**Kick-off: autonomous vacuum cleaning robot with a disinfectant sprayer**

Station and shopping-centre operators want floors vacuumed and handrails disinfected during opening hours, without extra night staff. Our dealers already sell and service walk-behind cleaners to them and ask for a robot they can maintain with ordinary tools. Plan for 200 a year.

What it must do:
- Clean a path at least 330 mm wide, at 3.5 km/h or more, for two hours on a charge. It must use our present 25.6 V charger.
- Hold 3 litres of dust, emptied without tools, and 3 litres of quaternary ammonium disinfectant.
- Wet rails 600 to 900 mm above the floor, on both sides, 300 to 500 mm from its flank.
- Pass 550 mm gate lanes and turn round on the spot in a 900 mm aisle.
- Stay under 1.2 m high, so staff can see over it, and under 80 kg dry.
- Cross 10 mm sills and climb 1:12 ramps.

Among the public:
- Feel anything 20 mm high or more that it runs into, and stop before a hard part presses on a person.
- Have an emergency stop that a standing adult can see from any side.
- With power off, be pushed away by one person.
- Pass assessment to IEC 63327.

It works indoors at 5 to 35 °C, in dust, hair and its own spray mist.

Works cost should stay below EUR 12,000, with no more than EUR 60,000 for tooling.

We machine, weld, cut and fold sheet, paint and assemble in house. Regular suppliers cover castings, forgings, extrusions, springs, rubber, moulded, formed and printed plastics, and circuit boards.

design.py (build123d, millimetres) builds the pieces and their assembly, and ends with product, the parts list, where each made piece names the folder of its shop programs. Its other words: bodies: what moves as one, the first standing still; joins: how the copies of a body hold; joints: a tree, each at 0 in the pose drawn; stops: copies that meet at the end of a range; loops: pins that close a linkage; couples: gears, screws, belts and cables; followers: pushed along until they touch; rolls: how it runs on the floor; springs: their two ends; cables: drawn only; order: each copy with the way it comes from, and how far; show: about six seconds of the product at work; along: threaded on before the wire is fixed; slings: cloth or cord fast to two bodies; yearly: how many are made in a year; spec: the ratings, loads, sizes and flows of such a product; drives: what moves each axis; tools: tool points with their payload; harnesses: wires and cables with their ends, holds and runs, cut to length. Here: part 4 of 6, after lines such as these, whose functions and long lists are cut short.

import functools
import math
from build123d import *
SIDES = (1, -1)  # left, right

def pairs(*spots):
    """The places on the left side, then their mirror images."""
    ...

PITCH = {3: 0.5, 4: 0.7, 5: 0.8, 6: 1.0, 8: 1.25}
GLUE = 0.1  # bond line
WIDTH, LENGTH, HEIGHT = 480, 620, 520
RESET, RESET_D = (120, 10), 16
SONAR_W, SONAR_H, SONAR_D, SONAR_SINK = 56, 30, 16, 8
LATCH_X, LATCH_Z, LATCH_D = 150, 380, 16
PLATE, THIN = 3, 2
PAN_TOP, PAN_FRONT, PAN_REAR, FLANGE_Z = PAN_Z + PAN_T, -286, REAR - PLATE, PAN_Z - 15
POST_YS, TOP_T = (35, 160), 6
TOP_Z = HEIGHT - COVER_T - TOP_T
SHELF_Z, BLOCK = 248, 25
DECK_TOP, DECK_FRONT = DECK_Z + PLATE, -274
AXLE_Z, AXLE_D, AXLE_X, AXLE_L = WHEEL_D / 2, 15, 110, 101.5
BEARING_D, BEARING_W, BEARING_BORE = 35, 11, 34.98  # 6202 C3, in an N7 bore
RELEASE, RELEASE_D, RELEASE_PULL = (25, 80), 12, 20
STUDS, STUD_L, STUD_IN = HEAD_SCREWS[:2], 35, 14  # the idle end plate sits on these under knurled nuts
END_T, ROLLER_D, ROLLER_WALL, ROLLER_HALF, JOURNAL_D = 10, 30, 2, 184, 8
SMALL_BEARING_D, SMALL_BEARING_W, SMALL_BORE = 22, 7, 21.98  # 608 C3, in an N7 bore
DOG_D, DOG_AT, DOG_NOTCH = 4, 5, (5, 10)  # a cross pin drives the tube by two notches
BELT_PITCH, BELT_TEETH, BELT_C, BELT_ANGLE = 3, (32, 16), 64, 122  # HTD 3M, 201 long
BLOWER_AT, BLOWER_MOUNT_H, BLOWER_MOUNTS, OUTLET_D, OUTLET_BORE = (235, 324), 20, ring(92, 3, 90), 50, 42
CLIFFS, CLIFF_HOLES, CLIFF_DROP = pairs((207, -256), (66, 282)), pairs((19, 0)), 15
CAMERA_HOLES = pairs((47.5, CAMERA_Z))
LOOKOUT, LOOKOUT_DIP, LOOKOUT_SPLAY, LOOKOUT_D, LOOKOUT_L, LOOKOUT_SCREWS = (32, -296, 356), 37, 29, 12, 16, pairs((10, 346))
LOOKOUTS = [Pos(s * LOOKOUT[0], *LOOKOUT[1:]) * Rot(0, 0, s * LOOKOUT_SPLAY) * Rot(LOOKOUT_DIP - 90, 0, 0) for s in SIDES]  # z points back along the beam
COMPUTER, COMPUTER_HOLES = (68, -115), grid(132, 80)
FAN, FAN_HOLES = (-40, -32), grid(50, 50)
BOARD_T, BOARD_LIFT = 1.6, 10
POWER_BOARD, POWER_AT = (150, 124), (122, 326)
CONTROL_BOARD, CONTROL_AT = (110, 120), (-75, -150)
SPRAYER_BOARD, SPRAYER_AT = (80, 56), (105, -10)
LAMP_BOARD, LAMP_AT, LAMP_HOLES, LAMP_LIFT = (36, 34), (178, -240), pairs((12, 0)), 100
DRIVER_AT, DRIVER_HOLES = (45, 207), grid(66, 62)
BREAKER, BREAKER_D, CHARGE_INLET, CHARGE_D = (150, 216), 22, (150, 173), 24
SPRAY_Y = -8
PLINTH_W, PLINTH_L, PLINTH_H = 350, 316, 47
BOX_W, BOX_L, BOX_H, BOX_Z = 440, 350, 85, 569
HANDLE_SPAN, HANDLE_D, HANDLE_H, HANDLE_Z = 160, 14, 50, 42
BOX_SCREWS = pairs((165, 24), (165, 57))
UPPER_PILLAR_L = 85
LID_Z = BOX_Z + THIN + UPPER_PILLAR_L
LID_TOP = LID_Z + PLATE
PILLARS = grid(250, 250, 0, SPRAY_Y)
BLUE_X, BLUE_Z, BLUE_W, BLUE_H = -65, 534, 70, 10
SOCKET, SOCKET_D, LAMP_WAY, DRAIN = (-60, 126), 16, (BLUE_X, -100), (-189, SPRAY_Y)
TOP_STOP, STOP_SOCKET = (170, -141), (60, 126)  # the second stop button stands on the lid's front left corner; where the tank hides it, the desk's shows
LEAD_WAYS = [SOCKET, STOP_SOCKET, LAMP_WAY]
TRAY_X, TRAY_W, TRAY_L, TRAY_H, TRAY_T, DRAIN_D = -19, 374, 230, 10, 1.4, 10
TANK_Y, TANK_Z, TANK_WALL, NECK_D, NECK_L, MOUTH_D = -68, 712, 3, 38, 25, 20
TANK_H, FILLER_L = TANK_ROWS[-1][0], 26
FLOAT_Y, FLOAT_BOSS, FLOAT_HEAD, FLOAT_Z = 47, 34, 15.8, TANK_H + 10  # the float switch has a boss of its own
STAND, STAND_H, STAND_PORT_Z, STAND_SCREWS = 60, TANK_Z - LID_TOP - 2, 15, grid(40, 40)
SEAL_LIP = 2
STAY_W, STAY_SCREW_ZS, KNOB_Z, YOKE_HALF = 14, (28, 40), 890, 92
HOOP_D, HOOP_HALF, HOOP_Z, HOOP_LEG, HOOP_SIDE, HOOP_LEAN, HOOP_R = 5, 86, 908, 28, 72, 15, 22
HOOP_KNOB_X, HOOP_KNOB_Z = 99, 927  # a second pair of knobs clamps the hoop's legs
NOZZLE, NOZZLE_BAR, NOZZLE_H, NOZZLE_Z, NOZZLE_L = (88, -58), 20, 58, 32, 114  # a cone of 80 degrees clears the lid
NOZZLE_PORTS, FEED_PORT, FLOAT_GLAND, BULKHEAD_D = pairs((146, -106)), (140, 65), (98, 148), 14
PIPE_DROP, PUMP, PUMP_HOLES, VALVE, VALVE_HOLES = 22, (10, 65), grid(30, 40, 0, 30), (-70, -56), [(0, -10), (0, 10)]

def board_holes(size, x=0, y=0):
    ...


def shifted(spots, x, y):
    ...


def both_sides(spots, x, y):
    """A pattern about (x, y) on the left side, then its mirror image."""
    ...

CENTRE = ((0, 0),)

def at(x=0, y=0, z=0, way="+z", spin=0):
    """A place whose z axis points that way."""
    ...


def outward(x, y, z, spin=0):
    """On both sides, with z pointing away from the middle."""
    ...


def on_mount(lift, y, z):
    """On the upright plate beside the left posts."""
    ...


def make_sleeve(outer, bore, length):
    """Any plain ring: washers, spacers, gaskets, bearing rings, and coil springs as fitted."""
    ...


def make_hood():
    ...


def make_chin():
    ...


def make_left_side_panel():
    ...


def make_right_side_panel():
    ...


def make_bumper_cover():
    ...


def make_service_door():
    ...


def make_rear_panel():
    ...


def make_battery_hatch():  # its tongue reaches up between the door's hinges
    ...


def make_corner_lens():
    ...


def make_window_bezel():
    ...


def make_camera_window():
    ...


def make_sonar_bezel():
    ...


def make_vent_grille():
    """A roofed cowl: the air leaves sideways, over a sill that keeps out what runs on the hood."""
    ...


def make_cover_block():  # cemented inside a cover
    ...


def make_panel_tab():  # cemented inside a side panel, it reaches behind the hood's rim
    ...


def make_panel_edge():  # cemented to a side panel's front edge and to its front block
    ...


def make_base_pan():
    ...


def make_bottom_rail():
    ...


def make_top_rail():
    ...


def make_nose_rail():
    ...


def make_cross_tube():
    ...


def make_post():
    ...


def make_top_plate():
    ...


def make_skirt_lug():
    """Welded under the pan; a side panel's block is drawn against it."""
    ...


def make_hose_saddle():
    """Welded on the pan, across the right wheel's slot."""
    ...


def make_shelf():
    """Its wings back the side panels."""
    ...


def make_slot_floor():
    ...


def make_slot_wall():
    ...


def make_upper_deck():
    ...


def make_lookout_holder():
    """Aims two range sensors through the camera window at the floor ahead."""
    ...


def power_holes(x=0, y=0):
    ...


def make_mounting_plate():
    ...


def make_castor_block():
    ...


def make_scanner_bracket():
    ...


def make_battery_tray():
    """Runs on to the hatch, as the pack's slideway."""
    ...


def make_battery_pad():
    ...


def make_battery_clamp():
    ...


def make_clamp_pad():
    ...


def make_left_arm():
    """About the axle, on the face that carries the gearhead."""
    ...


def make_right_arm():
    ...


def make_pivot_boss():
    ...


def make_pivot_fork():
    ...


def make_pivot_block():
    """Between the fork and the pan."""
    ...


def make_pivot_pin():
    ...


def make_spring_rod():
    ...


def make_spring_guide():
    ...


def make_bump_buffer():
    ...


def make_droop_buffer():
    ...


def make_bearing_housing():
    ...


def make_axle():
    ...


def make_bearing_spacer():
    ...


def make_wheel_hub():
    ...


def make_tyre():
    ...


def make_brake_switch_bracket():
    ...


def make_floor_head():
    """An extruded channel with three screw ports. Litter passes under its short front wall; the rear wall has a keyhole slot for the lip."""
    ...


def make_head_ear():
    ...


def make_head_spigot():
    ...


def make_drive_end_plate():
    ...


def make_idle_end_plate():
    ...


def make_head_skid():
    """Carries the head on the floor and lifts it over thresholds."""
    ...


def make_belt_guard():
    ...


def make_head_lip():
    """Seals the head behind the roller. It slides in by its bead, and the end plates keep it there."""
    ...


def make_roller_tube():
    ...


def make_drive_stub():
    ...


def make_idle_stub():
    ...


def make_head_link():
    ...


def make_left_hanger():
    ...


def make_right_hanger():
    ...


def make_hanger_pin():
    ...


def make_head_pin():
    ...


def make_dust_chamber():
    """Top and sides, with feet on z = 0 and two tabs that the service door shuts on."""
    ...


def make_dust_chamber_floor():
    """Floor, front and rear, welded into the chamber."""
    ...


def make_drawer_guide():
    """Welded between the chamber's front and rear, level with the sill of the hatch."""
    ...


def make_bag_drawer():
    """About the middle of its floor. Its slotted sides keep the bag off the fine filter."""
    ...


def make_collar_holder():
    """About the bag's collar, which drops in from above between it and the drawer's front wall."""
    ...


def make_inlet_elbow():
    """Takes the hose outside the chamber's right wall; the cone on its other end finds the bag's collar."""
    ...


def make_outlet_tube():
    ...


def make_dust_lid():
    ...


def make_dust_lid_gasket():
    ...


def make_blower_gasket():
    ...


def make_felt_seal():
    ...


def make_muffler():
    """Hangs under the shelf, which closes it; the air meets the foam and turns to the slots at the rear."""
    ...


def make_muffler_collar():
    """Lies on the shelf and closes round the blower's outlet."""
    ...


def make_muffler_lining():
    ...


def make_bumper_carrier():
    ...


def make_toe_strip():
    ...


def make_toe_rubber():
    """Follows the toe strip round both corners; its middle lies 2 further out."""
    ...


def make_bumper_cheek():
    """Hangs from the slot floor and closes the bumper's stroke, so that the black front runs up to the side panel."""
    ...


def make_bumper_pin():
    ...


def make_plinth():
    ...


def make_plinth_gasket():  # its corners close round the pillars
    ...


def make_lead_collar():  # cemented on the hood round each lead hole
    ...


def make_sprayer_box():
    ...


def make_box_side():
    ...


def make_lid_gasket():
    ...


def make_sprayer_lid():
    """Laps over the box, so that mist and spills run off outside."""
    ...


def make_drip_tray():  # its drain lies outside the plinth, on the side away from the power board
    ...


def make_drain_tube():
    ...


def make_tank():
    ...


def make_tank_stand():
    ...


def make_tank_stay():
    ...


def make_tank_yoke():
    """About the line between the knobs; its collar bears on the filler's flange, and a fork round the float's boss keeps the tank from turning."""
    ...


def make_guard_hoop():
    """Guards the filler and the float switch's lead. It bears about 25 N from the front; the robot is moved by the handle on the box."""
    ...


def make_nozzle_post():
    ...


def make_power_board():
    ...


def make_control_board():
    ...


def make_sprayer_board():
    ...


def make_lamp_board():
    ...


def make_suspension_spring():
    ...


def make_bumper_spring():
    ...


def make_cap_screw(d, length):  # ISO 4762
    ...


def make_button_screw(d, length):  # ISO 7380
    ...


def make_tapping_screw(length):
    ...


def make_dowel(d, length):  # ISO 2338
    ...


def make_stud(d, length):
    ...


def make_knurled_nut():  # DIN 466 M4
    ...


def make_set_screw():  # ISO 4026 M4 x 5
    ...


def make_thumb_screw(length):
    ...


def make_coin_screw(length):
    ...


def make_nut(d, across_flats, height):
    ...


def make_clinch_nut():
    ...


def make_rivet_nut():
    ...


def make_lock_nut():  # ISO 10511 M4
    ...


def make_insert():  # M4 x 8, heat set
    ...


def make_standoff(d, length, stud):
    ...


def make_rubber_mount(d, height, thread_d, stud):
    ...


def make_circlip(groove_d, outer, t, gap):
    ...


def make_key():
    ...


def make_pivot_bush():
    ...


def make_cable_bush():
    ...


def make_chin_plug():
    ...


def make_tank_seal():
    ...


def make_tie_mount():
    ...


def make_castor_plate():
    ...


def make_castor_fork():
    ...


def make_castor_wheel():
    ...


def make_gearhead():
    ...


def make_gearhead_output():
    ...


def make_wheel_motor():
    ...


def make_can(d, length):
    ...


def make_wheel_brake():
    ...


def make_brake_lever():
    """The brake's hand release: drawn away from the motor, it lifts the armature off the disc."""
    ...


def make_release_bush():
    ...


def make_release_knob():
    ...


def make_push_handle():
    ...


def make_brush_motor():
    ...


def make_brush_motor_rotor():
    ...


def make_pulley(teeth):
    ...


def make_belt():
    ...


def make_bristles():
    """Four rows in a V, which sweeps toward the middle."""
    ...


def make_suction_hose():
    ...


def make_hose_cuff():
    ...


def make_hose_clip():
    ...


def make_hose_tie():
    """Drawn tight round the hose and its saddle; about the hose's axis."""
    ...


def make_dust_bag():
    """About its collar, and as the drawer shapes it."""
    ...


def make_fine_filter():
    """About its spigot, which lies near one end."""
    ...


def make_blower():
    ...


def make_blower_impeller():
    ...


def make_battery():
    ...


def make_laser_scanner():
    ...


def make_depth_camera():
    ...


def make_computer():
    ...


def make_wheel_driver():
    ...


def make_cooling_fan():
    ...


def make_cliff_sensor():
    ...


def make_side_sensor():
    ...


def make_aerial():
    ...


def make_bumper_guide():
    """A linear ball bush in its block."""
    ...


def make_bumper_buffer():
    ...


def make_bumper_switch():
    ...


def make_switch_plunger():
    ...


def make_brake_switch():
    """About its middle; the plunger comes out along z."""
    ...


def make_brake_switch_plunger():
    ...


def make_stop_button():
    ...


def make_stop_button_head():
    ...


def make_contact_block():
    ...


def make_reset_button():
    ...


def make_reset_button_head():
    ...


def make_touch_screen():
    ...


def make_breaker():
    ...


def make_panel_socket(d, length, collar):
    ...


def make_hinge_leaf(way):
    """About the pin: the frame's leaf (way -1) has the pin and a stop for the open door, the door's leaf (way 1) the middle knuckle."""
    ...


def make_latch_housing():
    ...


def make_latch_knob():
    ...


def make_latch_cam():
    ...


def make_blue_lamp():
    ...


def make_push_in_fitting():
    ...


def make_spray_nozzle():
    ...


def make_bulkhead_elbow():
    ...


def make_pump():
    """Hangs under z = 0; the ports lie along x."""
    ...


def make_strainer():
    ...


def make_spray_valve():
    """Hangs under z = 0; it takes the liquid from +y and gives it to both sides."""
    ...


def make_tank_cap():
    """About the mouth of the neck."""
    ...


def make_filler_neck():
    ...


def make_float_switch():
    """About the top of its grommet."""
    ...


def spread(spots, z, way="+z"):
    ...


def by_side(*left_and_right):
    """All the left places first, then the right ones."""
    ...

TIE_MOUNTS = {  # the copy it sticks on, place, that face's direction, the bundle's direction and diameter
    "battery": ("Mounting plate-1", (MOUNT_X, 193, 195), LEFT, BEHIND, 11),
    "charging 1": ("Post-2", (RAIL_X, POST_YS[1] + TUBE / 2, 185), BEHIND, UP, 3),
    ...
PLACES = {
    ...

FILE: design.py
    "Camera screw": [at(x, DECK_FRONT + PLATE, z, "+y") for x, z in CAMERA_HOLES],
    "Lookout holder": [at()],
    "Lookout sensor": LOOKOUTS,
    "Lookout screw": [at(x, DECK_FRONT + PLATE, z, "+y") for x, z in LOOKOUT_SCREWS],
    "Computer": [at(*COMPUTER, DECK_TOP)],
    "Computer screw": spread(shifted(COMPUTER_HOLES, *COMPUTER), DECK_TOP + 2),
    "Cooling fan": [at(*FAN, DECK_TOP)],
    "Fan screw": spread(shifted(FAN_HOLES, *FAN), DECK_TOP + 25),
    "Wheel driver": [on_mount(0, *DRIVER_AT)],
    "Wheel driver screw": [on_mount(3, *p) for p in shifted(DRIVER_HOLES, *DRIVER_AT)],
    "Power board": [on_mount(BOARD_LIFT, *POWER_AT)],
    "Power board standoff": [on_mount(0, *p) for p in power_holes(*POWER_AT)],
    "Power board screw": [on_mount(BOARD_LIFT + BOARD_T, *p) for p in power_holes(*POWER_AT)],
    "Control board": [at(*CONTROL_AT, DECK_TOP + BOARD_LIFT)],
    "Control board standoff": spread(board_holes(CONTROL_BOARD, *CONTROL_AT), DECK_TOP),
    "Control board screw": spread(board_holes(CONTROL_BOARD, *CONTROL_AT), DECK_TOP + BOARD_LIFT + BOARD_T),
    "Lamp board": spread(pairs(LAMP_AT), DECK_TOP + LAMP_LIFT),
    "Lamp board standoff": spread(both_sides(LAMP_HOLES, *LAMP_AT), DECK_TOP),
    "Lamp board screw": spread(both_sides(LAMP_HOLES, *LAMP_AT), DECK_TOP + LAMP_LIFT + BOARD_T),
    "Tie mount": [Plane(spot, along, out).location for on, spot, out, along, d in TIE_MOUNTS.values()],
    # Sprayer
    "Lower pillar": spread(PILLARS, TOP_Z + TOP_T),
    "Upper pillar": spread(PILLARS, BOX_Z + THIN),
    "Plinth gasket": [at(0, SPRAY_Y, HEIGHT)],
    "Lead collar": spread(LEAD_WAYS, HEIGHT),
    "Plinth": [at(0, SPRAY_Y, BOX_Z)],
    "Blue lamp": [at(BLUE_X, SPRAY_Y - PLINTH_L / 2, BLUE_Z, "-y")],
    "Sprayer box": [at(0, SPRAY_Y, BOX_Z)],
    "Box side": [at(s * BOX_W / 2, SPRAY_Y, BOX_Z, spin=90 - 90 * s) for s in SIDES],
    "Box screw": [at(x, SPRAY_Y + s * BOX_L / 2, BOX_Z + z, way) for s, way in zip(SIDES, ("+y", "-y")) for x, z in BOX_SCREWS],
    "Box nut": [at(x, SPRAY_Y + s * (BOX_L / 2 - 2 * THIN), BOX_Z + z, way) for x, z in BOX_SCREWS for s, way in zip(SIDES, ("-y", "+y"))],
    "Push handle": [at(0, SPRAY_Y + BOX_L / 2, BOX_Z + HANDLE_Z, "+y")],
    "Push handle screw": spread(pairs((HANDLE_SPAN / 2, SPRAY_Y + BOX_L / 2 - THIN)), BOX_Z + HANDLE_Z, "-y"),
    "Sprayer socket": [at(*SOCKET, BOX_Z, "-z")],
    "Stop socket": [at(*STOP_SOCKET, BOX_Z, "-z")],
    "Sprayer socket nut": spread([SOCKET, STOP_SOCKET], BOX_Z + THIN),
    "Drip tray": [at(TRAY_X, SPRAY_Y, BOX_Z + THIN + GLUE)],
    "Drain tube": [at(*DRAIN, BOX_Z + THIN + GLUE + TRAY_T, "-z")],
    "Sprayer lid": [at(z=LID_Z)],
    "Lid gasket": [at(0, SPRAY_Y, LID_Z)],
    "Sprayer lid screw": spread(PILLARS, LID_TOP),
    "Tank stand": [at(0, TANK_Y, LID_TOP)],
    "Tank stand screw": spread(shifted(STAND_SCREWS, 0, TANK_Y), LID_Z, "-z"),
    "Tank seal": [at(0, TANK_Y, TANK_Z - NECK_L), at(0, TANK_Y + FLOAT_Y, TANK_Z + FLOAT_Z, "-z")],
    "Tank": [at(0, TANK_Y, TANK_Z)],
    "Filler neck": [at(0, TANK_Y, TANK_Z + TANK_H)],
    "Tank stay": [at(0, TANK_Y, LID_TOP, spin=spin) for spin in (0, 180)],
    "Tank stay screw": by_side(*(outward(STAND / 2 + THIN, TANK_Y, LID_TOP + z) for z in STAY_SCREW_ZS)),
    "Tank yoke": [at(0, TANK_Y, KNOB_Z)],
    "Yoke insert": by_side(outward(YOKE_HALF, TANK_Y, KNOB_Z), outward(HOOP_KNOB_X, TANK_Y, HOOP_KNOB_Z)),
    "Yoke screw": outward(YOKE_HALF + THIN, TANK_Y, KNOB_Z),
    "Guard hoop": [at(0, TANK_Y, HOOP_Z, "-y")],
    "Hoop screw": outward(HOOP_HALF + HOOP_D / 2 + 12, TANK_Y, HOOP_KNOB_Z),
    "Tank cap": [at(0, TANK_Y, TANK_Z + TANK_H + FILLER_L)],
    "Float switch": [at(0, TANK_Y + FLOAT_Y, TANK_Z + FLOAT_Z + SEAL_LIP)],

    "Float socket": [at(*FLOAT_GLAND, LID_TOP)],
    "Nozzle post": [at(s * NOZZLE[0], NOZZLE[1], LID_TOP, spin=90 - 90 * s) for s in SIDES],
    "Nozzle post screw": spread(pairs(NOZZLE), LID_Z, "-z"),
    "Spray nozzle": outward(NOZZLE[0] + NOZZLE_BAR / 2, NOZZLE[1], LID_TOP + NOZZLE_Z),
    "Push-in fitting": spread(pairs(NOZZLE), LID_TOP + NOZZLE_H) + [at(0, TANK_Y - STAND / 2, LID_TOP + STAND_PORT_Z, "-y")],
    "Bulkhead elbow": [at(x, y, LID_TOP, spin=0 if x > 0 else 180) for x, y in (*NOZZLE_PORTS, FEED_PORT)],
    "Bulkhead nut": spread([*NOZZLE_PORTS, FEED_PORT, FLOAT_GLAND], LID_Z, "-z"),
    "Pump": [at(*PUMP, LID_Z)],
    "Strainer": [at(PUMP[0] + 21, PUMP[1], LID_Z - PIPE_DROP, "+x")],
    "Spray valve": [at(*VALVE, LID_Z)],
    "Pump and valve screw": spread(shifted(PUMP_HOLES, *PUMP) + shifted(VALVE_HOLES, *VALVE), LID_TOP),
    "Sprayer board": [at(*SPRAYER_AT, LID_Z - BOARD_LIFT, "-z")],
    "Sprayer board standoff": spread(board_holes(SPRAYER_BOARD, *SPRAYER_AT), LID_Z, "-z"),
    "Sprayer board screw": spread(board_holes(SPRAYER_BOARD, *SPRAYER_AT), LID_Z - BOARD_LIFT - BOARD_T, "-z"),
}

if __name__ == "__main__":
    hood = make_hood()
    chin = make_chin()
    left_side_panel = make_left_side_panel()
    right_side_panel = make_right_side_panel()
    bumper_cover = make_bumper_cover()
    service_door = make_service_door()
    rear_panel = make_rear_panel()
    battery_hatch = make_battery_hatch()
    battery_hatch_nut = make_clinch_nut()
    battery_hatch_screw = make_button_screw(4, 10)
    corner_lens = make_corner_lens()
    window_bezel = make_window_bezel()
    camera_window = make_camera_window()
    sonar_bezel = make_sonar_bezel()
    sonar = make_can(SONAR_D, 16)
    side_sensor = make_side_sensor()
    chin_plug = make_chin_plug()
    vent_grille = make_vent_grille()
    aerial = make_aerial()
    cover_block = make_cover_block()
    panel_tab = make_panel_tab()
    panel_edge = make_panel_edge()
    skirt_screw = make_coin_screw(35)
    chin_screw = make_button_screw(4, 35)
    hood_screw = make_button_screw(4, 8)
    rear_panel_screw = make_button_screw(5, 8)
    hinge_frame_leaf = make_hinge_leaf(-1)
    hinge_door_leaf = make_hinge_leaf(1)
    hinge_screw = make_button_screw(4, 8)
    hinge_nut = make_clinch_nut()
    door_screw = make_button_screw(4, 12)
    door_nut = make_lock_nut()
    latch_housing = make_latch_housing()
    latch_knob = make_latch_knob()
    latch_cam = make_latch_cam()
    latch_nut = make_nut(LATCH_D, 20, 3)
    stop_button = make_stop_button()
    stop_button_head = make_stop_button_head()
    stop_button_nut = make_sleeve(29, 22, 6)
    stop_button_contacts = make_contact_block()
    reset_button = make_reset_button()
    reset_button_head = make_reset_button_head()
    reset_button_nut = make_nut(RESET_D, 20, 3)
    touch_screen = make_touch_screen()
    base_pan = make_base_pan()
    bottom_rail = make_bottom_rail()
    post = make_post()
    cross_tube = make_cross_tube()
    nose_rail = make_nose_rail()
    top_rail = make_top_rail()
    top_plate = make_top_plate()
    skirt_lug = make_skirt_lug()
    hose_saddle = make_hose_saddle()
    rail_rivet_nut = make_rivet_nut()
    front_rivet_nut = make_rivet_nut()
    side_rivet_nut = make_rivet_nut()
    shelf = make_shelf()
    shelf_nut = make_clinch_nut()
    shelf_screw = make_button_screw(4, 16)
    slot_floor = make_slot_floor()
    bumper_cheek = make_bumper_cheek()
    floor_standoff = make_standoff(4, SHELF_Z - PAN_TOP, 6)
    slot_floor_screw = make_button_screw(4, 8)
    slot_tongue_screw = make_button_screw(4, 16)
    slot_wall = make_slot_wall()
    slot_wall_screw = make_button_screw(4, 16)
    upper_deck = make_upper_deck()
    deck_nut = make_clinch_nut()
    chin_nut = make_clinch_nut()
    deck_screw = make_button_screw(4, 16)
    mounting_plate = make_mounting_plate()
    mounting_plate_screw = make_button_screw(4, 16)
    cable_bush = make_cable_bush()
    castor_block = make_castor_block()
    castor_plate = make_castor_plate()
    castor_fork = make_castor_fork()
    castor_wheel = make_castor_wheel()
    castor_screw = make_button_screw(6, 35)
    left_arm = make_left_arm()
    right_arm = make_right_arm()
    pivot_boss = make_pivot_boss()
    outer_pivot_bush = make_pivot_bush()
    inner_pivot_bush = make_pivot_bush()
    pivot_fork = make_pivot_fork()
    pivot_block = make_pivot_block()
    pivot_fork_screw = make_button_screw(5, 35)
    pivot_pin = make_pivot_pin()
    pivot_circlip = make_circlip(10, 20, 1.2, 8.3)
    suspension_spring = make_suspension_spring()
    spring_guide = make_spring_guide()
    spring_rod = make_spring_rod()
    spring_rod_screw = make_button_screw(5, 12)
    spring_rod_washer = make_sleeve(20, 5.3, 2)
    droop_stop_screw = make_button_screw(5, 12)
    bump_buffer = make_bump_buffer()
    droop_buffer = make_droop_buffer()
    bearing_housing = make_bearing_housing()
    housing_screw = make_cap_screw(5, 12)
    wheel_bearing_outer_ring = make_sleeve(BEARING_D, 21.9, BEARING_W)
    wheel_bearing_inner_ring = make_sleeve(21.4, AXLE_D, BEARING_W)
    bearing_spacer = make_bearing_spacer()
    axle = make_axle()
    axle_key = make_key()
    hub_shim = make_sleeve(21, AXLE_D + 0.1, 2)
    wheel_hub = make_wheel_hub()
    tyre = make_tyre()
    hub_washer = make_sleeve(24, 6.4, 2)
    hub_screw = make_cap_screw(6, 16)
    gearhead = make_gearhead()
    gearhead_output = make_gearhead_output()
    wheel_motor = make_wheel_motor()
    wheel_brake = make_wheel_brake()
    brake_lever = make_brake_lever()
    wheel_encoder = make_can(44, 18)
    gearhead_screw = make_cap_screw(6, 16)
    release_bush = make_release_bush()
    release_knob = make_release_knob()
    release_nut = make_nut(RELEASE_D, 15, 3)
    brake_switch_bracket = make_brake_switch_bracket()
    brake_bracket_screw = make_button_screw(5, 8)
    brake_switch = make_brake_switch()
    brake_switch_plunger = make_brake_switch_plunger()
    brake_switch_screw = make_cap_screw(3, 16)
    floor_head = make_floor_head()
    head_ear = make_head_ear()
    head_spigot = make_head_spigot()
    drive_end_plate = make_drive_end_plate()
    idle_end_plate = make_idle_end_plate()
    end_plate_screw = make_tapping_screw(25)
    end_plate_stud = make_stud(4, STUD_L)
    end_plate_nut = make_knurled_nut()
    head_skid = make_head_skid()
    head_skid_screw = make_button_screw(3, 8)
    head_lip = make_head_lip()
    roller_tube = make_roller_tube()
    bristles = make_bristles()
    drive_stub = make_drive_stub()
    roller_drive_pin = make_dowel(DOG_D, ROLLER_D)
    idle_stub = make_idle_stub()
    roller_bearing_outer_ring = make_sleeve(SMALL_BEARING_D, 13, SMALL_BEARING_W)
    roller_bearing_inner_ring = make_sleeve(12.5, JOURNAL_D, SMALL_BEARING_W)
    felt_seal = make_felt_seal()
    brush_motor = make_brush_motor()
    brush_motor_rotor = make_brush_motor_rotor()
    brush_motor_screw = make_cap_screw(3, 16)
    roller_pulley = make_pulley(BELT_TEETH[0])
    motor_pulley = make_pulley(BELT_TEETH[1])
    pulley_set_screw = make_set_screw()
    brush_belt = make_belt()
    belt_guard = make_belt_guard()
    belt_guard_screw = make_cap_screw(3, 10)
    left_hanger = make_left_hanger()
    right_hanger = make_right_hanger()
    hanger_screw = make_button_screw(5, 8)
    link_stop_screw = make_cap_screw(4, 10)
    link_stop_nut = make_lock_nut()
    head_link = make_head_link()
    hanger_pin = make_hanger_pin()
    hanger_pin_clip = make_circlip(5, 11, 0.7, 4.1)
    head_pin = make_head_pin()
    head_pin_clip = make_circlip(5, 11, 0.7, 4.1)
    suction_hose = make_suction_hose()
    hose_cuff = make_hose_cuff()
    hose_clip = make_hose_clip()
    hose_tie = make_hose_tie()
    dust_chamber = make_dust_chamber()
    dust_chamber_floor = make_dust_chamber_floor()
    drawer_guide = make_drawer_guide()
    bag_drawer = make_bag_drawer()
    collar_holder = make_collar_holder()
    collar_holder_nut = make_clinch_nut()
    collar_holder_screw = make_button_screw(4, 10)
    inlet_elbow = make_inlet_elbow()
    inlet_elbow_screw = make_tapping_screw(16)
    outlet_tube = make_outlet_tube()
    dust_chamber_screw = make_button_screw(4, 8)
    dust_lid_nut = make_clinch_nut()
    dust_lid_gasket = make_dust_lid_gasket()
    dust_lid = make_dust_lid()
    dust_lid_screw = make_thumb_screw(12)
    dust_bag = make_dust_bag()
    fine_filter = make_fine_filter()
    blower = make_blower()
    blower_impeller = make_blower_impeller()
    blower_gasket = make_blower_gasket()
    blower_mount = make_rubber_mount(15, BLOWER_MOUNT_H, 4, 10)
    blower_screw = make_button_screw(4, 6)
    muffler = make_muffler()
    muffler_lining = make_muffler_lining()
    muffler_collar = make_muffler_collar()
    muffler_screw = make_tapping_screw(16)
    bumper_carrier = make_bumper_carrier()
    bumper_nut = make_clinch_nut()
    bumper_standoff = make_standoff(4, 10, 6)
    bumper_cover_screw = make_button_screw(4, 8)
    toe_strip = make_toe_strip()
    toe_rubber = make_toe_rubber()
    toe_strip_screw = make_button_screw(4, 8)
    bumper_guide = make_bumper_guide()
    bumper_guide_screw = make_cap_screw(4, 25)
    bumper_pin = make_bumper_pin()
    bumper_pin_screw = make_button_screw(5, 12)
    bumper_pin_washer = make_sleeve(24, 5.3, 2)
    bumper_stop_screw = make_button_screw(5, 12)
    bumper_spring_seat = make_sleeve(20, 10.5, 2)
    bumper_spring = make_bumper_spring()
    bumper_buffer = make_bumper_buffer()
    bumper_switch = make_bumper_switch()
    bumper_switch_plunger = make_switch_plunger()
    bumper_switch_screw = make_button_screw(4, 16)
    battery_tray = make_battery_tray()
    battery_pad = make_battery_pad()
    battery = make_battery()
    battery_clamp = make_battery_clamp()
    clamp_pad = make_clamp_pad()
    battery_clamp_screw = make_button_screw(5, 10)
    main_switch = make_breaker()
    main_switch_nut = make_nut(BREAKER_D, 27, 4)
    charge_inlet = make_panel_socket(CHARGE_D, 22, 8)
    charge_inlet_nut = make_nut(CHARGE_D, 29, 4)
    scanner_bracket = make_scanner_bracket()
    scanner_bracket_screw = make_button_screw(5, 8)
    laser_scanner = make_laser_scanner()
    scanner_screw = make_button_screw(4, 8)
    cliff_sensor = make_cliff_sensor()
    cliff_sensor_standoff = make_standoff(3, CLIFF_DROP, 4)
    cliff_sensor_screw = make_button_screw(3, 6)
    depth_camera = make_depth_camera()
    camera_screw = make_button_screw(4, 8)
    lookout_holder = make_lookout_holder()
    lookout_sensor = make_can(LOOKOUT_D, LOOKOUT_L)
    lookout_screw = make_tapping_screw(16)
    computer = make_computer()
    computer_screw = make_button_screw(4, 8)
    cooling_fan = make_cooling_fan()
    fan_screw = make_cap_screw(4, 30)
    wheel_driver = make_wheel_driver()
    wheel_driver_screw = make_cap_screw(3, 6)
    power_board = make_power_board()
    power_board_standoff = make_standoff(3, BOARD_LIFT, 3)
    power_board_screw = make_cap_screw(3, 6)
    control_board = make_control_board()
    control_board_standoff = make_standoff(3, BOARD_LIFT, 3)
    control_board_screw = make_cap_screw(3, 6)
    lamp_board = make_lamp_board()
    lamp_board_standoff = make_standoff(3, LAMP_LIFT, 3)
    lamp_board_screw = make_cap_screw(3, 6)
    tie_mount = make_tie_mount()
    lower_pillar = make_standoff(6, 50, 8)
    upper_pillar = make_standoff(6, UPPER_PILLAR_L, 14)
    plinth_gasket = make_plinth_gasket()
    lead_collar = make_lead_collar()
    plinth = make_plinth()
    blue_lamp = make_blue_lamp()
    sprayer_box = make_sprayer_box()
    box_side = make_box_side()
    box_screw = make_button_screw(4, 6)
    box_nut = make_clinch_nut()
    push_handle = make_push_handle()
    push_handle_screw = make_button_screw(6, 12)
    sprayer_socket = make_panel_socket(SOCKET_D, 12, 10)
    stop_socket = make_panel_socket(SOCKET_D, 12, 10)
    sprayer_socket_nut = make_nut(SOCKET_D, 20, 3)
    drip_tray = make_drip_tray()
    drain_tube = make_drain_tube()
    sprayer_lid = make_sprayer_lid()
    lid_gasket = make_lid_gasket()
    sprayer_lid_screw = make_button_screw(6, 12)
    tank_stand = make_tank_stand()
    tank_stand_screw = make_button_screw(5, 12)
    tank_seal = make_tank_seal()
    tank = make_tank()
    filler_neck = make_filler_neck()
    tank_stay = make_tank_stay()
    tank_stay_screw = make_button_screw(4, 8)
    tank_yoke = make_tank_yoke()
    yoke_insert = make_insert()
    yoke_screw = make_thumb_screw(10)
    guard_hoop = make_guard_hoop()
    hoop_screw = make_thumb_screw(12)
    tank_cap = make_tank_cap()
    float_switch = make_float_switch()
    float_socket = make_panel_socket(BULKHEAD_D, 12, 8)
    nozzle_post = make_nozzle_post()
    nozzle_post_screw = make_button_screw(6, 12)
    spray_nozzle = make_spray_nozzle()
    push_in_fitting = make_push_in_fitting()
    bulkhead_elbow = make_bulkhead_elbow()
    bulkhead_nut = make_nut(BULKHEAD_D, 17, 4)
    pump = make_pump()
    strainer = make_strainer()
    spray_valve = make_spray_valve()
    pump_and_valve_screw = make_button_screw(4, 8)
    sprayer_board = make_sprayer_board()
    sprayer_board_standoff = make_standoff(3, BOARD_LIFT, 3)
    sprayer_board_screw = make_cap_screw(3, 6)
    assembly = Compound(children=[
        *[place * hood for place in PLACES["Hood"]],  # Hood
        *[place * chin for place in PLACES["Chin"]],  # Chin
        *[place * left_side_panel for place in PLACES["Left side panel"]],  # Left side panel
        *[place * right_side_panel for place in PLACES["Right side panel"]],  # Right side panel
        *[place * bumper_cover for place in PLACES["Bumper cover"]],  # Bumper cover
        *[place * service_door for place in PLACES["Service door"]],  # Service door
        *[place * rear_panel for place in PLACES["Rear panel"]],  # Rear panel
        *[place * battery_hatch for place in PLACES["Battery hatch"]],  # Battery hatch
        *[place * battery_hatch_nut for place in PLACES["Battery hatch nut"]],  # Battery hatch nut
        *[place * battery_hatch_screw for place in PLACES["Battery hatch screw"]],  # Battery hatch screw
        *[place * corner_lens for place in PLACES["Corner lens"]],  # Corner lens
        *[place * window_bezel for place in PLACES["Window bezel"]],  # Window bezel
        *[place * camera_window for place in PLACES["Camera window"]],  # Camera window
        *[place * sonar_bezel for place in PLACES["Sonar bezel"]],  # Sonar bezel
        *[place * sonar for place in PLACES["Sonar"]],  # Sonar
        *[place * side_sensor for place in PLACES["Side sensor"]],  # Side sensor
        *[place * chin_plug for place in PLACES["Chin plug"]],  # Chin plug
        *[place * vent_grille for place in PLACES["Vent grille"]],  # Vent grille
        *[place * aerial for place in PLACES["Aerial"]],  # Aerial
        *[place * cover_block for place in PLACES["Cover block"]],  # Cover block
        *[place * panel_tab for place in PLACES["Panel tab"]],  # Panel tab
        *[place * panel_edge for place in PLACES["Panel edge"]],  # Panel edge
        *[place * skirt_screw for place in PLACES["Skirt screw"]],  # Skirt screw
        *[place * chin_screw for place in PLACES["Chin screw"]],  # Chin screw
        *[place * hood_screw for place in PLACES["Hood screw"]],  # Hood screw
        *[place * rear_panel_screw for place in PLACES["Rear panel screw"]],  # Rear panel screw
        *[place * hinge_frame_leaf for place in PLACES["Hinge frame leaf"]],  # Hinge frame leaf
        *[place * hinge_door_leaf for place in PLACES["Hinge door leaf"]],  # Hinge door leaf
        *[place * hinge_screw for place in PLACES["Hinge screw"]],  # Hinge screw
        *[place * hinge_nut for place in PLACES["Hinge nut"]],  # Hinge nut
        *[place * door_screw for place in PLACES["Door screw"]],  # Door screw
        *[place * door_nut for place in PLACES["Door nut"]],  # Door nut
        *[place * latch_housing for place in PLACES["Latch housing"]],  # Latch housing
        *[place * latch_knob for place in PLACES["Latch knob"]],  # Latch knob
        *[place * latch_cam for place in PLACES["Latch cam"]],  # Latch cam
        *[place * latch_nut for place in PLACES["Latch nut"]],  # Latch nut
        *[place * stop_button for place in PLACES["Stop button"]],  # Stop button
        *[place * stop_button_head for place in PLACES["Stop button head"]],  # Stop button head
        *[place * stop_button_nut for place in PLACES["Stop button nut"]],  # Stop button nut
        *[place * stop_button_contacts for place in PLACES["Stop button contacts"]],  # Stop button contacts
        *[place * reset_button for place in PLACES["Reset button"]],  # Reset button
        *[place * reset_button_head for place in PLACES["Reset button head"]],  # Reset button head
        *[place * reset_button_nut for place in PLACES["Reset button nut"]],  # Reset button nut
        *[place * touch_screen for place in PLACES["Touch screen"]],  # Touch screen
        *[place * base_pan for place in PLACES["Base pan"]],  # Base pan
        *[place * bottom_rail for place in PLACES["Bottom rail"]],  # Bottom rail
        *[place * post for place in PLACES["Post"]],  # Post
        *[place * cross_tube for place in PLACES["Cross tube"]],  # Cross tube
        *[place * nose_rail for place in PLACES["Nose rail"]],  # Nose rail
        *[place * top_rail for place in PLACES["Top rail"]],  # Top rail
        *[place * top_plate for place in PLACES["Top plate"]],  # Top plate
        *[place * skirt_lug for place in PLACES["Skirt lug"]],  # Skirt lug
        *[place * hose_saddle for place in PLACES["Hose saddle"]],  # Hose saddle
        *[place * rail_rivet_nut for place in PLACES["Rail rivet nut"]],  # Rail rivet nut
        *[place * front_rivet_nut for place in PLACES["Front rivet nut"]],  # Front rivet nut
        *[place * side_rivet_nut for place in PLACES["Side rivet nut"]],  # Side rivet nut
        *[place * shelf for place in PLACES["Shelf"]],  # Shelf
        *[place * shelf_nut for place in PLACES["Shelf nut"]],  # Shelf nut
        *[place * shelf_screw for place in PLACES["Shelf screw"]],  # Shelf screw
        *[place * slot_floor for place in PLACES["Slot floor"]],  # Slot floor
        *[place * bumper_cheek for place in PLACES["Bumper cheek"]],  # Bumper cheek
        *[place * floor_standoff for place in PLACES["Floor standoff"]],  # Floor standoff
        *[place * slot_floor_screw for place in PLACES["Slot floor screw"]],  # Slot floor screw
        *[place * slot_tongue_screw for place in PLACES["Slot tongue screw"]],  # Slot tongue screw
        *[place * slot_wall for place in PLACES["Slot wall"]],  # Slot wall
        *[place * slot_wall_screw for place in PLACES["Slot wall screw"]],  # Slot wall screw
        *[place * upper_deck for place in PLACES["Upper deck"]],  # Upper deck
        *[place * deck_nut for place in PLACES["Deck nut"]],  # Deck nut
        *[place * chin_nut for place in PLACES["Chin nut"]],  # Chin nut
        *[place * deck_screw for place in PLACES["Deck screw"]],  # Deck screw
        *[place * mounting_plate for place in PLACES["Mounting plate"]],  # Mounting plate
        *[place * mounting_plate_screw for place in PLACES["Mounting plate screw"]],  # Mounting plate screw
        *[place * cable_bush for place in PLACES["Cable bush"]],  # Cable bush
        *[place * castor_block for place in PLACES["Castor block"]],  # Castor block
        *[place * castor_plate for place in PLACES["Castor plate"]],  # Castor plate
        *[place * castor_fork for place in PLACES["Castor fork"]],  # Castor fork
        *[place * castor_wheel for place in PLACES["Castor wheel"]],  # Castor wheel
        *[place * castor_screw for place in PLACES["Castor screw"]],  # Castor screw
        *[place * left_arm for place in PLACES["Left arm"]],  # Left arm
        *[place * right_arm for place in PLACES["Right arm"]],  # Right arm
        *[place * pivot_boss for place in PLACES["Pivot boss"]],  # Pivot boss
        *[place * outer_pivot_bush for place in PLACES["Outer pivot bush"]],  # Outer pivot bush
        *[place * inner_pivot_bush for place in PLACES["Inner pivot bush"]],  # Inner pivot bush
        *[place * pivot_fork for place in PLACES["Pivot fork"]],  # Pivot fork
        *[place * pivot_block for place in PLACES["Pivot block"]],  # Pivot block
        *[place * pivot_fork_screw for place in PLACES["Pivot fork screw"]],  # Pivot fork screw
        *[place * pivot_pin for place in PLACES["Pivot pin"]],  # Pivot pin
        *[place * pivot_circlip for place in PLACES["Pivot circlip"]],  # Pivot circlip
        *[place * suspension_spring for place in PLACES["Suspension spring"]],  # Suspension spring
        *[place * spring_guide for place in PLACES["Spring guide"]],  # Spring guide
        *[place * spring_rod for place in PLACES["Spring rod"]],  # Spring rod
        *[place * spring_rod_screw for place in PLACES["Spring rod screw"]],  # Spring rod screw
        *[place * spring_rod_washer for place in PLACES["Spring rod washer"]],  # Spring rod washer
        *[place * droop_stop_screw for place in PLACES["Droop stop screw, thread lock"]],  # Droop stop screw, thread lock
        *[place * bump_buffer for place in PLACES["Bump buffer"]],  # Bump buffer
        *[place * droop_buffer for place in PLACES["Droop buffer"]],  # Droop buffer
        *[place * bearing_housing for place in PLACES["Bearing housing"]],  # Bearing housing
        *[place * housing_screw for place in PLACES["Housing screw"]],  # Housing screw
        *[place * wheel_bearing_outer_ring for place in PLACES["Wheel bearing outer ring"]],  # Wheel bearing outer ring
        *[place * wheel_bearing_inner_ring for place in PLACES["Wheel bearing inner ring"]],  # Wheel bearing inner ring
        *[place * bearing_spacer for place in PLACES["Bearing spacer"]],  # Bearing spacer
        *[place * axle for place in PLACES["Axle"]],  # Axle
        *[place * axle_key for place in PLACES["Axle key"]],  # Axle key
        *[place * hub_shim for place in PLACES["Hub shim"]],  # Hub shim
        *[place * wheel_hub for place in PLACES["Wheel hub"]],  # Wheel hub
        *[place * tyre for place in PLACES["Tyre"]],  # Tyre
        *[place * hub_washer for place in PLACES["Hub washer"]],  # Hub washer
        *[place * hub_screw for place in PLACES["Hub screw, thread lock"]],  # Hub screw, thread lock
        *[place * gearhead for place in PLACES["Gearhead"]],  # Gearhead
        *[place * gearhead_output for place in PLACES["Gearhead output"]],  # Gearhead output
        *[place * wheel_motor for place in PLACES["Wheel motor"]],  # Wheel motor
        *[place * wheel_brake for place in PLACES["Wheel brake"]],  # Wheel brake
        *[place * brake_lever for place in PLACES["Brake lever"]],  # Brake lever
        *[place * wheel_encoder for place in PLACES["Wheel encoder"]],  # Wheel encoder
        *[place * gearhead_screw for place in PLACES["Gearhead screw"]],  # Gearhead screw
        *[place * release_bush for place in PLACES["Release bush"]],  # Release bush
        *[place * release_knob for place in PLACES["Release knob"]],  # Release knob
        *[place * release_nut for place in PLACES["Release nut"]],  # Release nut
        *[place * brake_switch_bracket for place in PLACES["Brake switch bracket"]],  # Brake switch bracket
        *[place * brake_bracket_screw for place in PLACES["Brake bracket screw"]],  # Brake bracket screw
        *[place * brake_switch for place in PLACES["Brake switch"]],  # Brake switch
        *[place * brake_switch_plunger for place in PLACES["Brake switch plunger"]],  # Brake switch plunger
        *[place * brake_switch_screw for place in PLACES["Brake switch screw"]],  # Brake switch screw
        *[place * floor_head for place in PLACES["Floor head"]],  # Floor head
        *[place * head_ear for place in PLACES["Head ear"]],  # Head ear
        *[place * head_spigot for place in PLACES["Head spigot"]],  # Head spigot
        *[place * drive_end_plate for place in PLACES["Drive end plate"]],  # Drive end plate
        *[place * idle_end_plate for place in PLACES["Idle end plate"]],  # Idle end plate
        *[place * end_plate_screw for place in PLACES["End plate screw"]],  # End plate screw
        *[place * end_plate_stud for place in PLACES["End plate stud, thread lock"]],  # End plate stud, thread lock
        *[place * end_plate_nut for place in PLACES["End plate nut"]],  # End plate nut
        *[place * head_skid for place in PLACES["Head skid"]],  # Head skid
        *[place * head_skid_screw for place in PLACES["Head skid screw"]],  # Head skid screw
        *[place * head_lip for place in PLACES["Head lip"]],  # Head lip
        *[place * roller_tube for place in PLACES["Roller tube"]],  # Roller tube
        *[place * bristles for place in PLACES["Bristles"]],  # Bristles
        *[place * drive_stub for place in PLACES["Drive stub"]],  # Drive stub
        *[place * roller_drive_pin for place in PLACES["Roller drive pin"]],  # Roller drive pin
        *[place * idle_stub for place in PLACES["Idle stub"]],  # Idle stub
        *[place * roller_bearing_outer_ring for place in PLACES["Roller bearing outer ring"]],  # Roller bearing outer ring
        *[place * roller_bearing_inner_ring for place in PLACES["Roller bearing inner ring"]],  # Roller bearing inner ring
        *[place * felt_seal for place in PLACES["Felt seal"]],  # Felt seal
        *[place * brush_motor for place in PLACES["Brush motor"]],  # Brush motor
        *[place * brush_motor_rotor for place in PLACES["Brush motor rotor"]],  # Brush motor rotor
        *[place * brush_motor_screw for place in PLACES["Brush motor screw"]],  # Brush motor screw
        *[place * roller_pulley for place in PLACES["Roller pulley"]],  # Roller pulley
        *[place * motor_pulley for place in PLACES["Motor pulley"]],  # Motor pulley
        *[place * pulley_set_screw for place in PLACES["Pulley set screw"]],  # Pulley set screw
        *[place * brush_belt for place in PLACES["Brush belt"]],  # Brush belt
        *[place * belt_guard for place in PLACES["Belt guard"]],  # Belt guard
        *[place * belt_guard_screw for place in PLACES["Belt guard screw"]],  # Belt guard screw
        *[place * left_hanger for place in PLACES["Left hanger"]],  # Left hanger
        *[place * right_hanger for place in PLACES["Right hanger"]],  # Right hanger
        *[place * hanger_screw for place in PLACES["Hanger screw"]],  # Hanger screw
        *[place * link_stop_screw for place in PLACES["Link stop screw"]],  # Link stop screw
        *[place * link_stop_nut for place in PLACES["Link stop nut"]],  # Link stop nut
        *[place * head_link for place in PLACES["Head link"]],  # Head link
        *[place * hanger_pin for place in PLACES["Hanger pin"]],  # Hanger pin
        *[place * hanger_pin_clip for place in PLACES["Hanger pin clip"]],  # Hanger pin clip
        *[place * head_pin for place in PLACES["Head pin"]],  # Head pin
        *[place * head_pin_clip for place in PLACES["Head pin clip"]],  # Head pin clip
        *[place * suction_hose for place in PLACES["Suction hose"]],  # Suction hose
        *[place * hose_cuff for place in PLACES["Hose cuff"]],  # Hose cuff
        *[place * hose_clip for place in PLACES["Hose clip"]],  # Hose clip
        *[place * hose_tie for place in PLACES["Hose tie"]],  # Hose tie
        *[place * dust_chamber for place in PLACES["Dust chamber"]],  # Dust chamber
        *[place * dust_chamber_floor for place in PLACES["Dust chamber floor"]],  # Dust chamber floor
        *[place * drawer_guide for place in PLACES["Drawer guide"]],  # Drawer guide
        *[place * bag_drawer for place in PLACES["Bag drawer"]],  # Bag drawer
        *[place * collar_holder for place in PLACES["Collar holder"]],  # Collar holder
        *[place * collar_holder_nut for place in PLACES["Collar holder nut"]],  # Collar holder nut
        *[place * collar_holder_screw for place in PLACES["Collar holder screw"]],  # Collar holder screw
        *[place * inlet_elbow for place in PLACES["Inlet elbow"]],  # Inlet elbow
        *[place * inlet_elbow_screw for place in PLACES["Inlet elbow screw"]],  # Inlet elbow screw
        *[place * outlet_tube for place in PLACES["Outlet tube"]],  # Outlet tube
        *[place * dust_chamber_screw for place in PLACES["Dust chamber screw"]],  # Dust chamber screw
        *[place * dust_lid_nut for place in PLACES["Dust lid nut"]],  # Dust lid nut
        *[place * dust_lid_gasket for place in PLACES["Dust lid gasket"]],  # Dust lid gasket
        *[place * dust_lid for place in PLACES["Dust lid"]],  # Dust lid
        *[place * dust_lid_screw for place in PLACES["Dust lid screw"]],  # Dust lid screw
        *[place * dust_bag for place in PLACES["Dust bag"]],  # Dust bag
        *[place * fine_filter for place in PLACES["Fine filter"]],  # Fine filter
        *[place * blower for place in PLACES["Blower"]],  # Blower
        *[place * blower_impeller for place in PLACES["Blower impeller"]],  # Blower impeller
        *[place * blower_gasket for place in PLACES["Blower gasket"]],  # Blower gasket
        *[place * blower_mount for place in PLACES["Blower mount"]],  # Blower mount
        *[place * blower_screw for place in PLACES["Blower screw"]],  # Blower screw
        *[place * muffler for place in PLACES["Muffler"]],  # Muffler
        *[place * muffler_lining for place in PLACES["Muffler lining"]],  # Muffler lining
        *[place * muffler_collar for place in PLACES["Muffler collar"]],  # Muffler collar
        *[place * muffler_screw for place in PLACES["Muffler screw"]],  # Muffler screw
        *[place * bumper_carrier for place in PLACES["Bumper carrier"]],  # Bumper carrier
        *[place * bumper_nut for place in PLACES["Bumper nut"]],  # Bumper nut
        *[place * bumper_standoff for place in PLACES["Bumper standoff"]],  # Bumper standoff
        *[place * bumper_cover_screw for place in PLACES["Bumper cover screw"]],  # Bumper cover screw
        *[place * toe_strip for place in PLACES["Toe strip"]],  # Toe strip
        *[place * toe_rubber for place in PLACES["Toe rubber"]],  # Toe rubber
        *[place * toe_strip_screw for place in PLACES["Toe strip screw, thread lock"]],  # Toe strip screw, thread lock
        *[place * bumper_guide for place in PLACES["Bumper guide"]],  # Bumper guide
        *[place * bumper_guide_screw for place in PLACES["Bumper guide screw"]],  # Bumper guide screw
        *[place * bumper_pin for place in PLACES["Bumper pin"]],  # Bumper pin
        *[place * bumper_pin_screw for place in PLACES["Bumper pin screw, thread lock"]],  # Bumper pin screw, thread lock
        *[place * bumper_pin_washer for place in PLACES["Bumper pin washer"]],  # Bumper pin washer
        *[place * bumper_stop_screw for place in PLACES["Bumper stop screw"]],  # Bumper stop screw
        *[place * bumper_spring_seat for place in PLACES["Bumper spring seat"]],  # Bumper spring seat
        *[place * bumper_spring for place in PLACES["Bumper spring"]],  # Bumper spring
        *[place * bumper_buffer for place in PLACES["Bumper buffer"]],  # Bumper buffer
        *[place * bumper_switch for place in PLACES["Bumper switch"]],  # Bumper switch
        *[place * bumper_switch_plunger for place in PLACES["Bumper switch plunger"]],  # Bumper switch plunger
        *[place * bumper_switch_screw for place in PLACES["Bumper switch screw"]],  # Bumper switch screw
        *[place * battery_tray for place in PLACES["Battery tray"]],  # Battery tray
        *[place * battery_pad for place in PLACES["Battery pad"]],  # Battery pad
        *[place * battery for place in PLACES["Battery"]],  # Battery
        *[place * battery_clamp for place in PLACES["Battery clamp"]],  # Battery clamp
        *[place * clamp_pad for place in PLACES["Clamp pad"]],  # Clamp pad
        *[place * battery_clamp_screw for place in PLACES["Battery clamp screw"]],  # Battery clamp screw
        *[place * main_switch for place in PLACES["Main switch"]],  # Main switch
        *[place * main_switch_nut for place in PLACES["Main switch nut"]],  # Main switch nut
        *[place * charge_inlet for place in PLACES["Charge inlet"]],  # Charge inlet
        *[place * charge_inlet_nut for place in PLACES["Charge inlet nut"]],  # Charge inlet nut
        *[place * scanner_bracket for place in PLACES["Scanner bracket"]],  # Scanner bracket
        *[place * scanner_bracket_screw for place in PLACES["Scanner bracket screw"]],  # Scanner bracket screw
        *[place * laser_scanner for place in PLACES["Laser scanner"]],  # Laser scanner
        *[place * scanner_screw for place in PLACES["Scanner screw"]],  # Scanner screw
        *[place * cliff_sensor for place in PLACES["Cliff sensor"]],  # Cliff sensor
        *[place * cliff_sensor_standoff for place in PLACES["Cliff sensor standoff"]],  # Cliff sensor standoff
        *[place * cliff_sensor_screw for place in PLACES["Cliff sensor screw"]],  # Cliff sensor screw
        *[place * depth_camera for place in PLACES["Depth camera"]],  # Depth camera
        *[place * camera_screw for place in PLACES["Camera screw"]],  # Camera screw
        *[place * lookout_holder for place in PLACES["Lookout holder"]],  # Lookout holder
        *[place * lookout_sensor for place in PLACES["Lookout sensor"]],  # Lookout sensor
        *[place * lookout_screw for place in PLACES["Lookout screw"]],  # Lookout screw
        *[place * computer for place in PLACES["Computer"]],  # Computer
        *[place * computer_screw for place in PLACES["Computer screw"]],  # Computer screw
        *[place * cooling_fan for place in PLACES["Cooling fan"]],  # Cooling fan
        *[place * fan_screw for place in PLACES["Fan screw"]],  # Fan screw
        *[place * wheel_driver for place in PLACES["Wheel driver"]],  # Wheel driver
        *[place * wheel_driver_screw for place in PLACES["Wheel driver screw"]],  # Wheel driver screw
        *[place * power_board for place in PLACES["Power board"]],  # Power board
        *[place * power_board_standoff for place in PLACES["Power board standoff"]],  # Power board standoff
        *[place * power_board_screw for place in PLACES["Power board screw"]],  # Power board screw
        *[place * control_board for place in PLACES["Control board"]],  # Control board
        *[place * control_board_standoff for place in PLACES["Control board standoff"]],  # Control board standoff
        *[place * control_board_screw for place in PLACES["Control board screw"]],  # Control board screw
        *[place * lamp_board for place in PLACES["Lamp board"]],  # Lamp board
        *[place * lamp_board_standoff for place in PLACES["Lamp board standoff"]],  # Lamp board standoff
        *[place * lamp_board_screw for place in PLACES["Lamp board screw"]],  # Lamp board screw
        *[place * tie_mount for place in PLACES["Tie mount"]],  # Tie mount
        *[place * lower_pillar for place in PLACES["Lower pillar"]],  # Lower pillar
        *[place * upper_pillar for place in PLACES["Upper pillar"]],  # Upper pillar
        *[place * plinth_gasket for place in PLACES["Plinth gasket"]],  # Plinth gasket
        *[place * lead_collar for place in PLACES["Lead collar"]],  # Lead collar
        *[place * plinth for place in PLACES["Plinth"]],  # Plinth
        *[place * blue_lamp for place in PLACES["Blue lamp"]],  # Blue lamp
        *[place * sprayer_box for place in PLACES["Sprayer box"]],  # Sprayer box
        *[place * box_side for place in PLACES["Box side"]],  # Box side
        *[place * box_screw for place in PLACES["Box screw"]],  # Box screw
        *[place * box_nut for place in PLACES["Box nut"]],  # Box nut
        *[place * push_handle for place in PLACES["Push handle"]],  # Push handle
        *[place * push_handle_screw for place in PLACES["Push handle screw"]],  # Push handle screw

        *[place * sprayer_socket for place in PLACES["Sprayer socket"]],  # Sprayer socket
        *[place * stop_socket for place in PLACES["Stop socket"]],  # Stop socket
        *[place * sprayer_socket_nut for place in PLACES["Sprayer socket nut"]],  # Sprayer socket nut
        *[place * drip_tray for place in PLACES["Drip tray"]],  # Drip tray
        *[place * drain_tube for place in PLACES["Drain tube"]],  # Drain tube
        *[place * sprayer_lid for place in PLACES["Sprayer lid"]],  # Sprayer lid
        *[place * lid_gasket for place in PLACES["Lid gasket"]],  # Lid gasket
        *[place * sprayer_lid_screw for place in PLACES["Sprayer lid screw"]],  # Sprayer lid screw
        *[place * tank_stand for place in PLACES["Tank stand"]],  # Tank stand
        *[place * tank_stand_screw for place in PLACES["Tank stand screw"]],  # Tank stand screw
        *[place * tank_seal for place in PLACES["Tank seal"]],  # Tank seal
        *[place * tank for place in PLACES["Tank"]],  # Tank
        *[place * filler_neck for place in PLACES["Filler neck"]],  # Filler neck
        *[place * tank_stay for place in PLACES["Tank stay"]],  # Tank stay
        *[place * tank_stay_screw for place in PLACES["Tank stay screw"]],  # Tank stay screw
        *[place * tank_yoke for place in PLACES["Tank yoke"]],  # Tank yoke
        *[place * yoke_insert for place in PLACES["Yoke insert"]],  # Yoke insert
        *[place * yoke_screw for place in PLACES["Yoke screw"]],  # Yoke screw
        *[place * guard_hoop for place in PLACES["Guard hoop"]],  # Guard hoop
        *[place * hoop_screw for place in PLACES["Hoop screw"]],  # Hoop screw
        *[place * tank_cap for place in PLACES["Tank cap"]],  # Tank cap
        *[place * float_switch for place in PLACES["Float switch"]],  # Float switch
        *[place * float_socket for place in PLACES["Float socket"]],  # Float socket
        *[place * nozzle_post for place in PLACES["Nozzle post"]],  # Nozzle post
        *[place * nozzle_post_screw for place in PLACES["Nozzle post screw"]],  # Nozzle post screw
        *[place * spray_nozzle for place in PLACES["Spray nozzle"]],  # Spray nozzle
        *[place * push_in_fitting for place in PLACES["Push-in fitting"]],  # Push-in fitting
        *[place * bulkhead_elbow for place in PLACES["Bulkhead elbow"]],  # Bulkhead elbow
        *[place * bulkhead_nut for place in PLACES["Bulkhead nut"]],  # Bulkhead nut
        *[place * pump for place in PLACES["Pump"]],  # Pump
        *[place * strainer for place in PLACES["Strainer"]],  # Strainer
        *[place * spray_valve for place in PLACES["Spray valve"]],  # Spray valve
        *[place * pump_and_valve_screw for place in PLACES["Pump and valve screw"]],  # Pump and valve screw
        *[place * sprayer_board for place in PLACES["Sprayer board"]],  # Sprayer board
        *[place * sprayer_board_standoff for place in PLACES["Sprayer board standoff"]],  # Sprayer board standoff
        *[place * sprayer_board_screw for place in PLACES["Sprayer board screw"]],  # Sprayer board screw
    ])


# ---------------------------------------------------------------- the list of pieces

STEEL, TURNING_STEEL, STAINLESS_BAR = "mild steel S235", "free-cutting steel 11SMnPb30", "stainless steel 303"
SHEET_ALU, BAR_ALU = "aluminium 5052-H32", "aluminium 6061-T6"
WHITE, BLACK, RUBBER = "#f3f1ec plastic", "black plastic", "black rubber"
BLACK_PAINT, FRAME_PAINT, ZINC = "#1b1b1d paint", "dark grey paint", "zinc steel"
GEARMOTOR = "flat gear motor, brushless 24 V 100 W 3000 rpm, 20:1 gearbox, 5 N m, hollow output 15, with spring brake, hand release and 1000-line encoder"
BRUSH_DRIVE = "brushless motor 42 mm, 24 V 50 W 3000 rpm, 0.16 N m, with driver and Hall encoder"
BLOWER = "brushless vacuum blower motor 24 V 250 W, 20000 rpm, 8 kPa, with driver and Hall encoder"
CASTOR = "plate swivel castor with a 75 x 25 polyurethane wheel, 100 high, offset 24, plate 60 x 50, 60 kg"
STOP = "low emergency stop button for a 22 mm hole, latching, two NC contacts, IP65"
PUSH_BUTTON = "panel push button 16 mm, momentary, flush, two NO contacts, 3 A"
HINGE = "torque hinge 40 x 48, 0.5 N m, with a stop at 150 degrees"
LATCH = "quarter-turn cam latch 16 mm, wing knob"
PULL_CABLE = "locking pull knob with Bowden cable, twist to lock, 20 mm travel, M12 panel bush"
LIMIT_SWITCH = "limit switch with a stainless plunger, 1 NC, 24 V 3 A, opens after 2 of its 32 mm travel"
BRAKE_SWITCH = "sealed miniature limit switch with a stainless plunger, 1 NC with positive opening, 24 V 3 A, opens after 1.5 of its 10 mm travel"
BUSH = "flanged plain bush 12 x 14 x 12, flange 20, plastic"
BEARING_SUFFIX = "2RS C3"  # both rings are pressed, which takes up a normal clearance


def made(material, finish):
    return {"material": material, "finish": finish}


def unit(name, grams, finish, threads=(), **more):
    return {"bought": name, "grams": grams, "finish": finish, **({"threads": list(threads)} if threads else {}), **more}


def thread(is_male, d, pitch, start, end):
    return {"male": is_male, "d": d, "pitch": pitch, "from": list(start), "to": list(end)}


def male(d, z0, z1, pitch=None):
    return [thread(True, d, pitch or PITCH[d], (0, 0, z0), (0, 0, z1))]


def female(d, z0, z1, spots=CENTRE, pitch=None):
    return [thread(False, d, pitch or PITCH[d], (x, y, z0), (x, y, z1)) for x, y in spots]
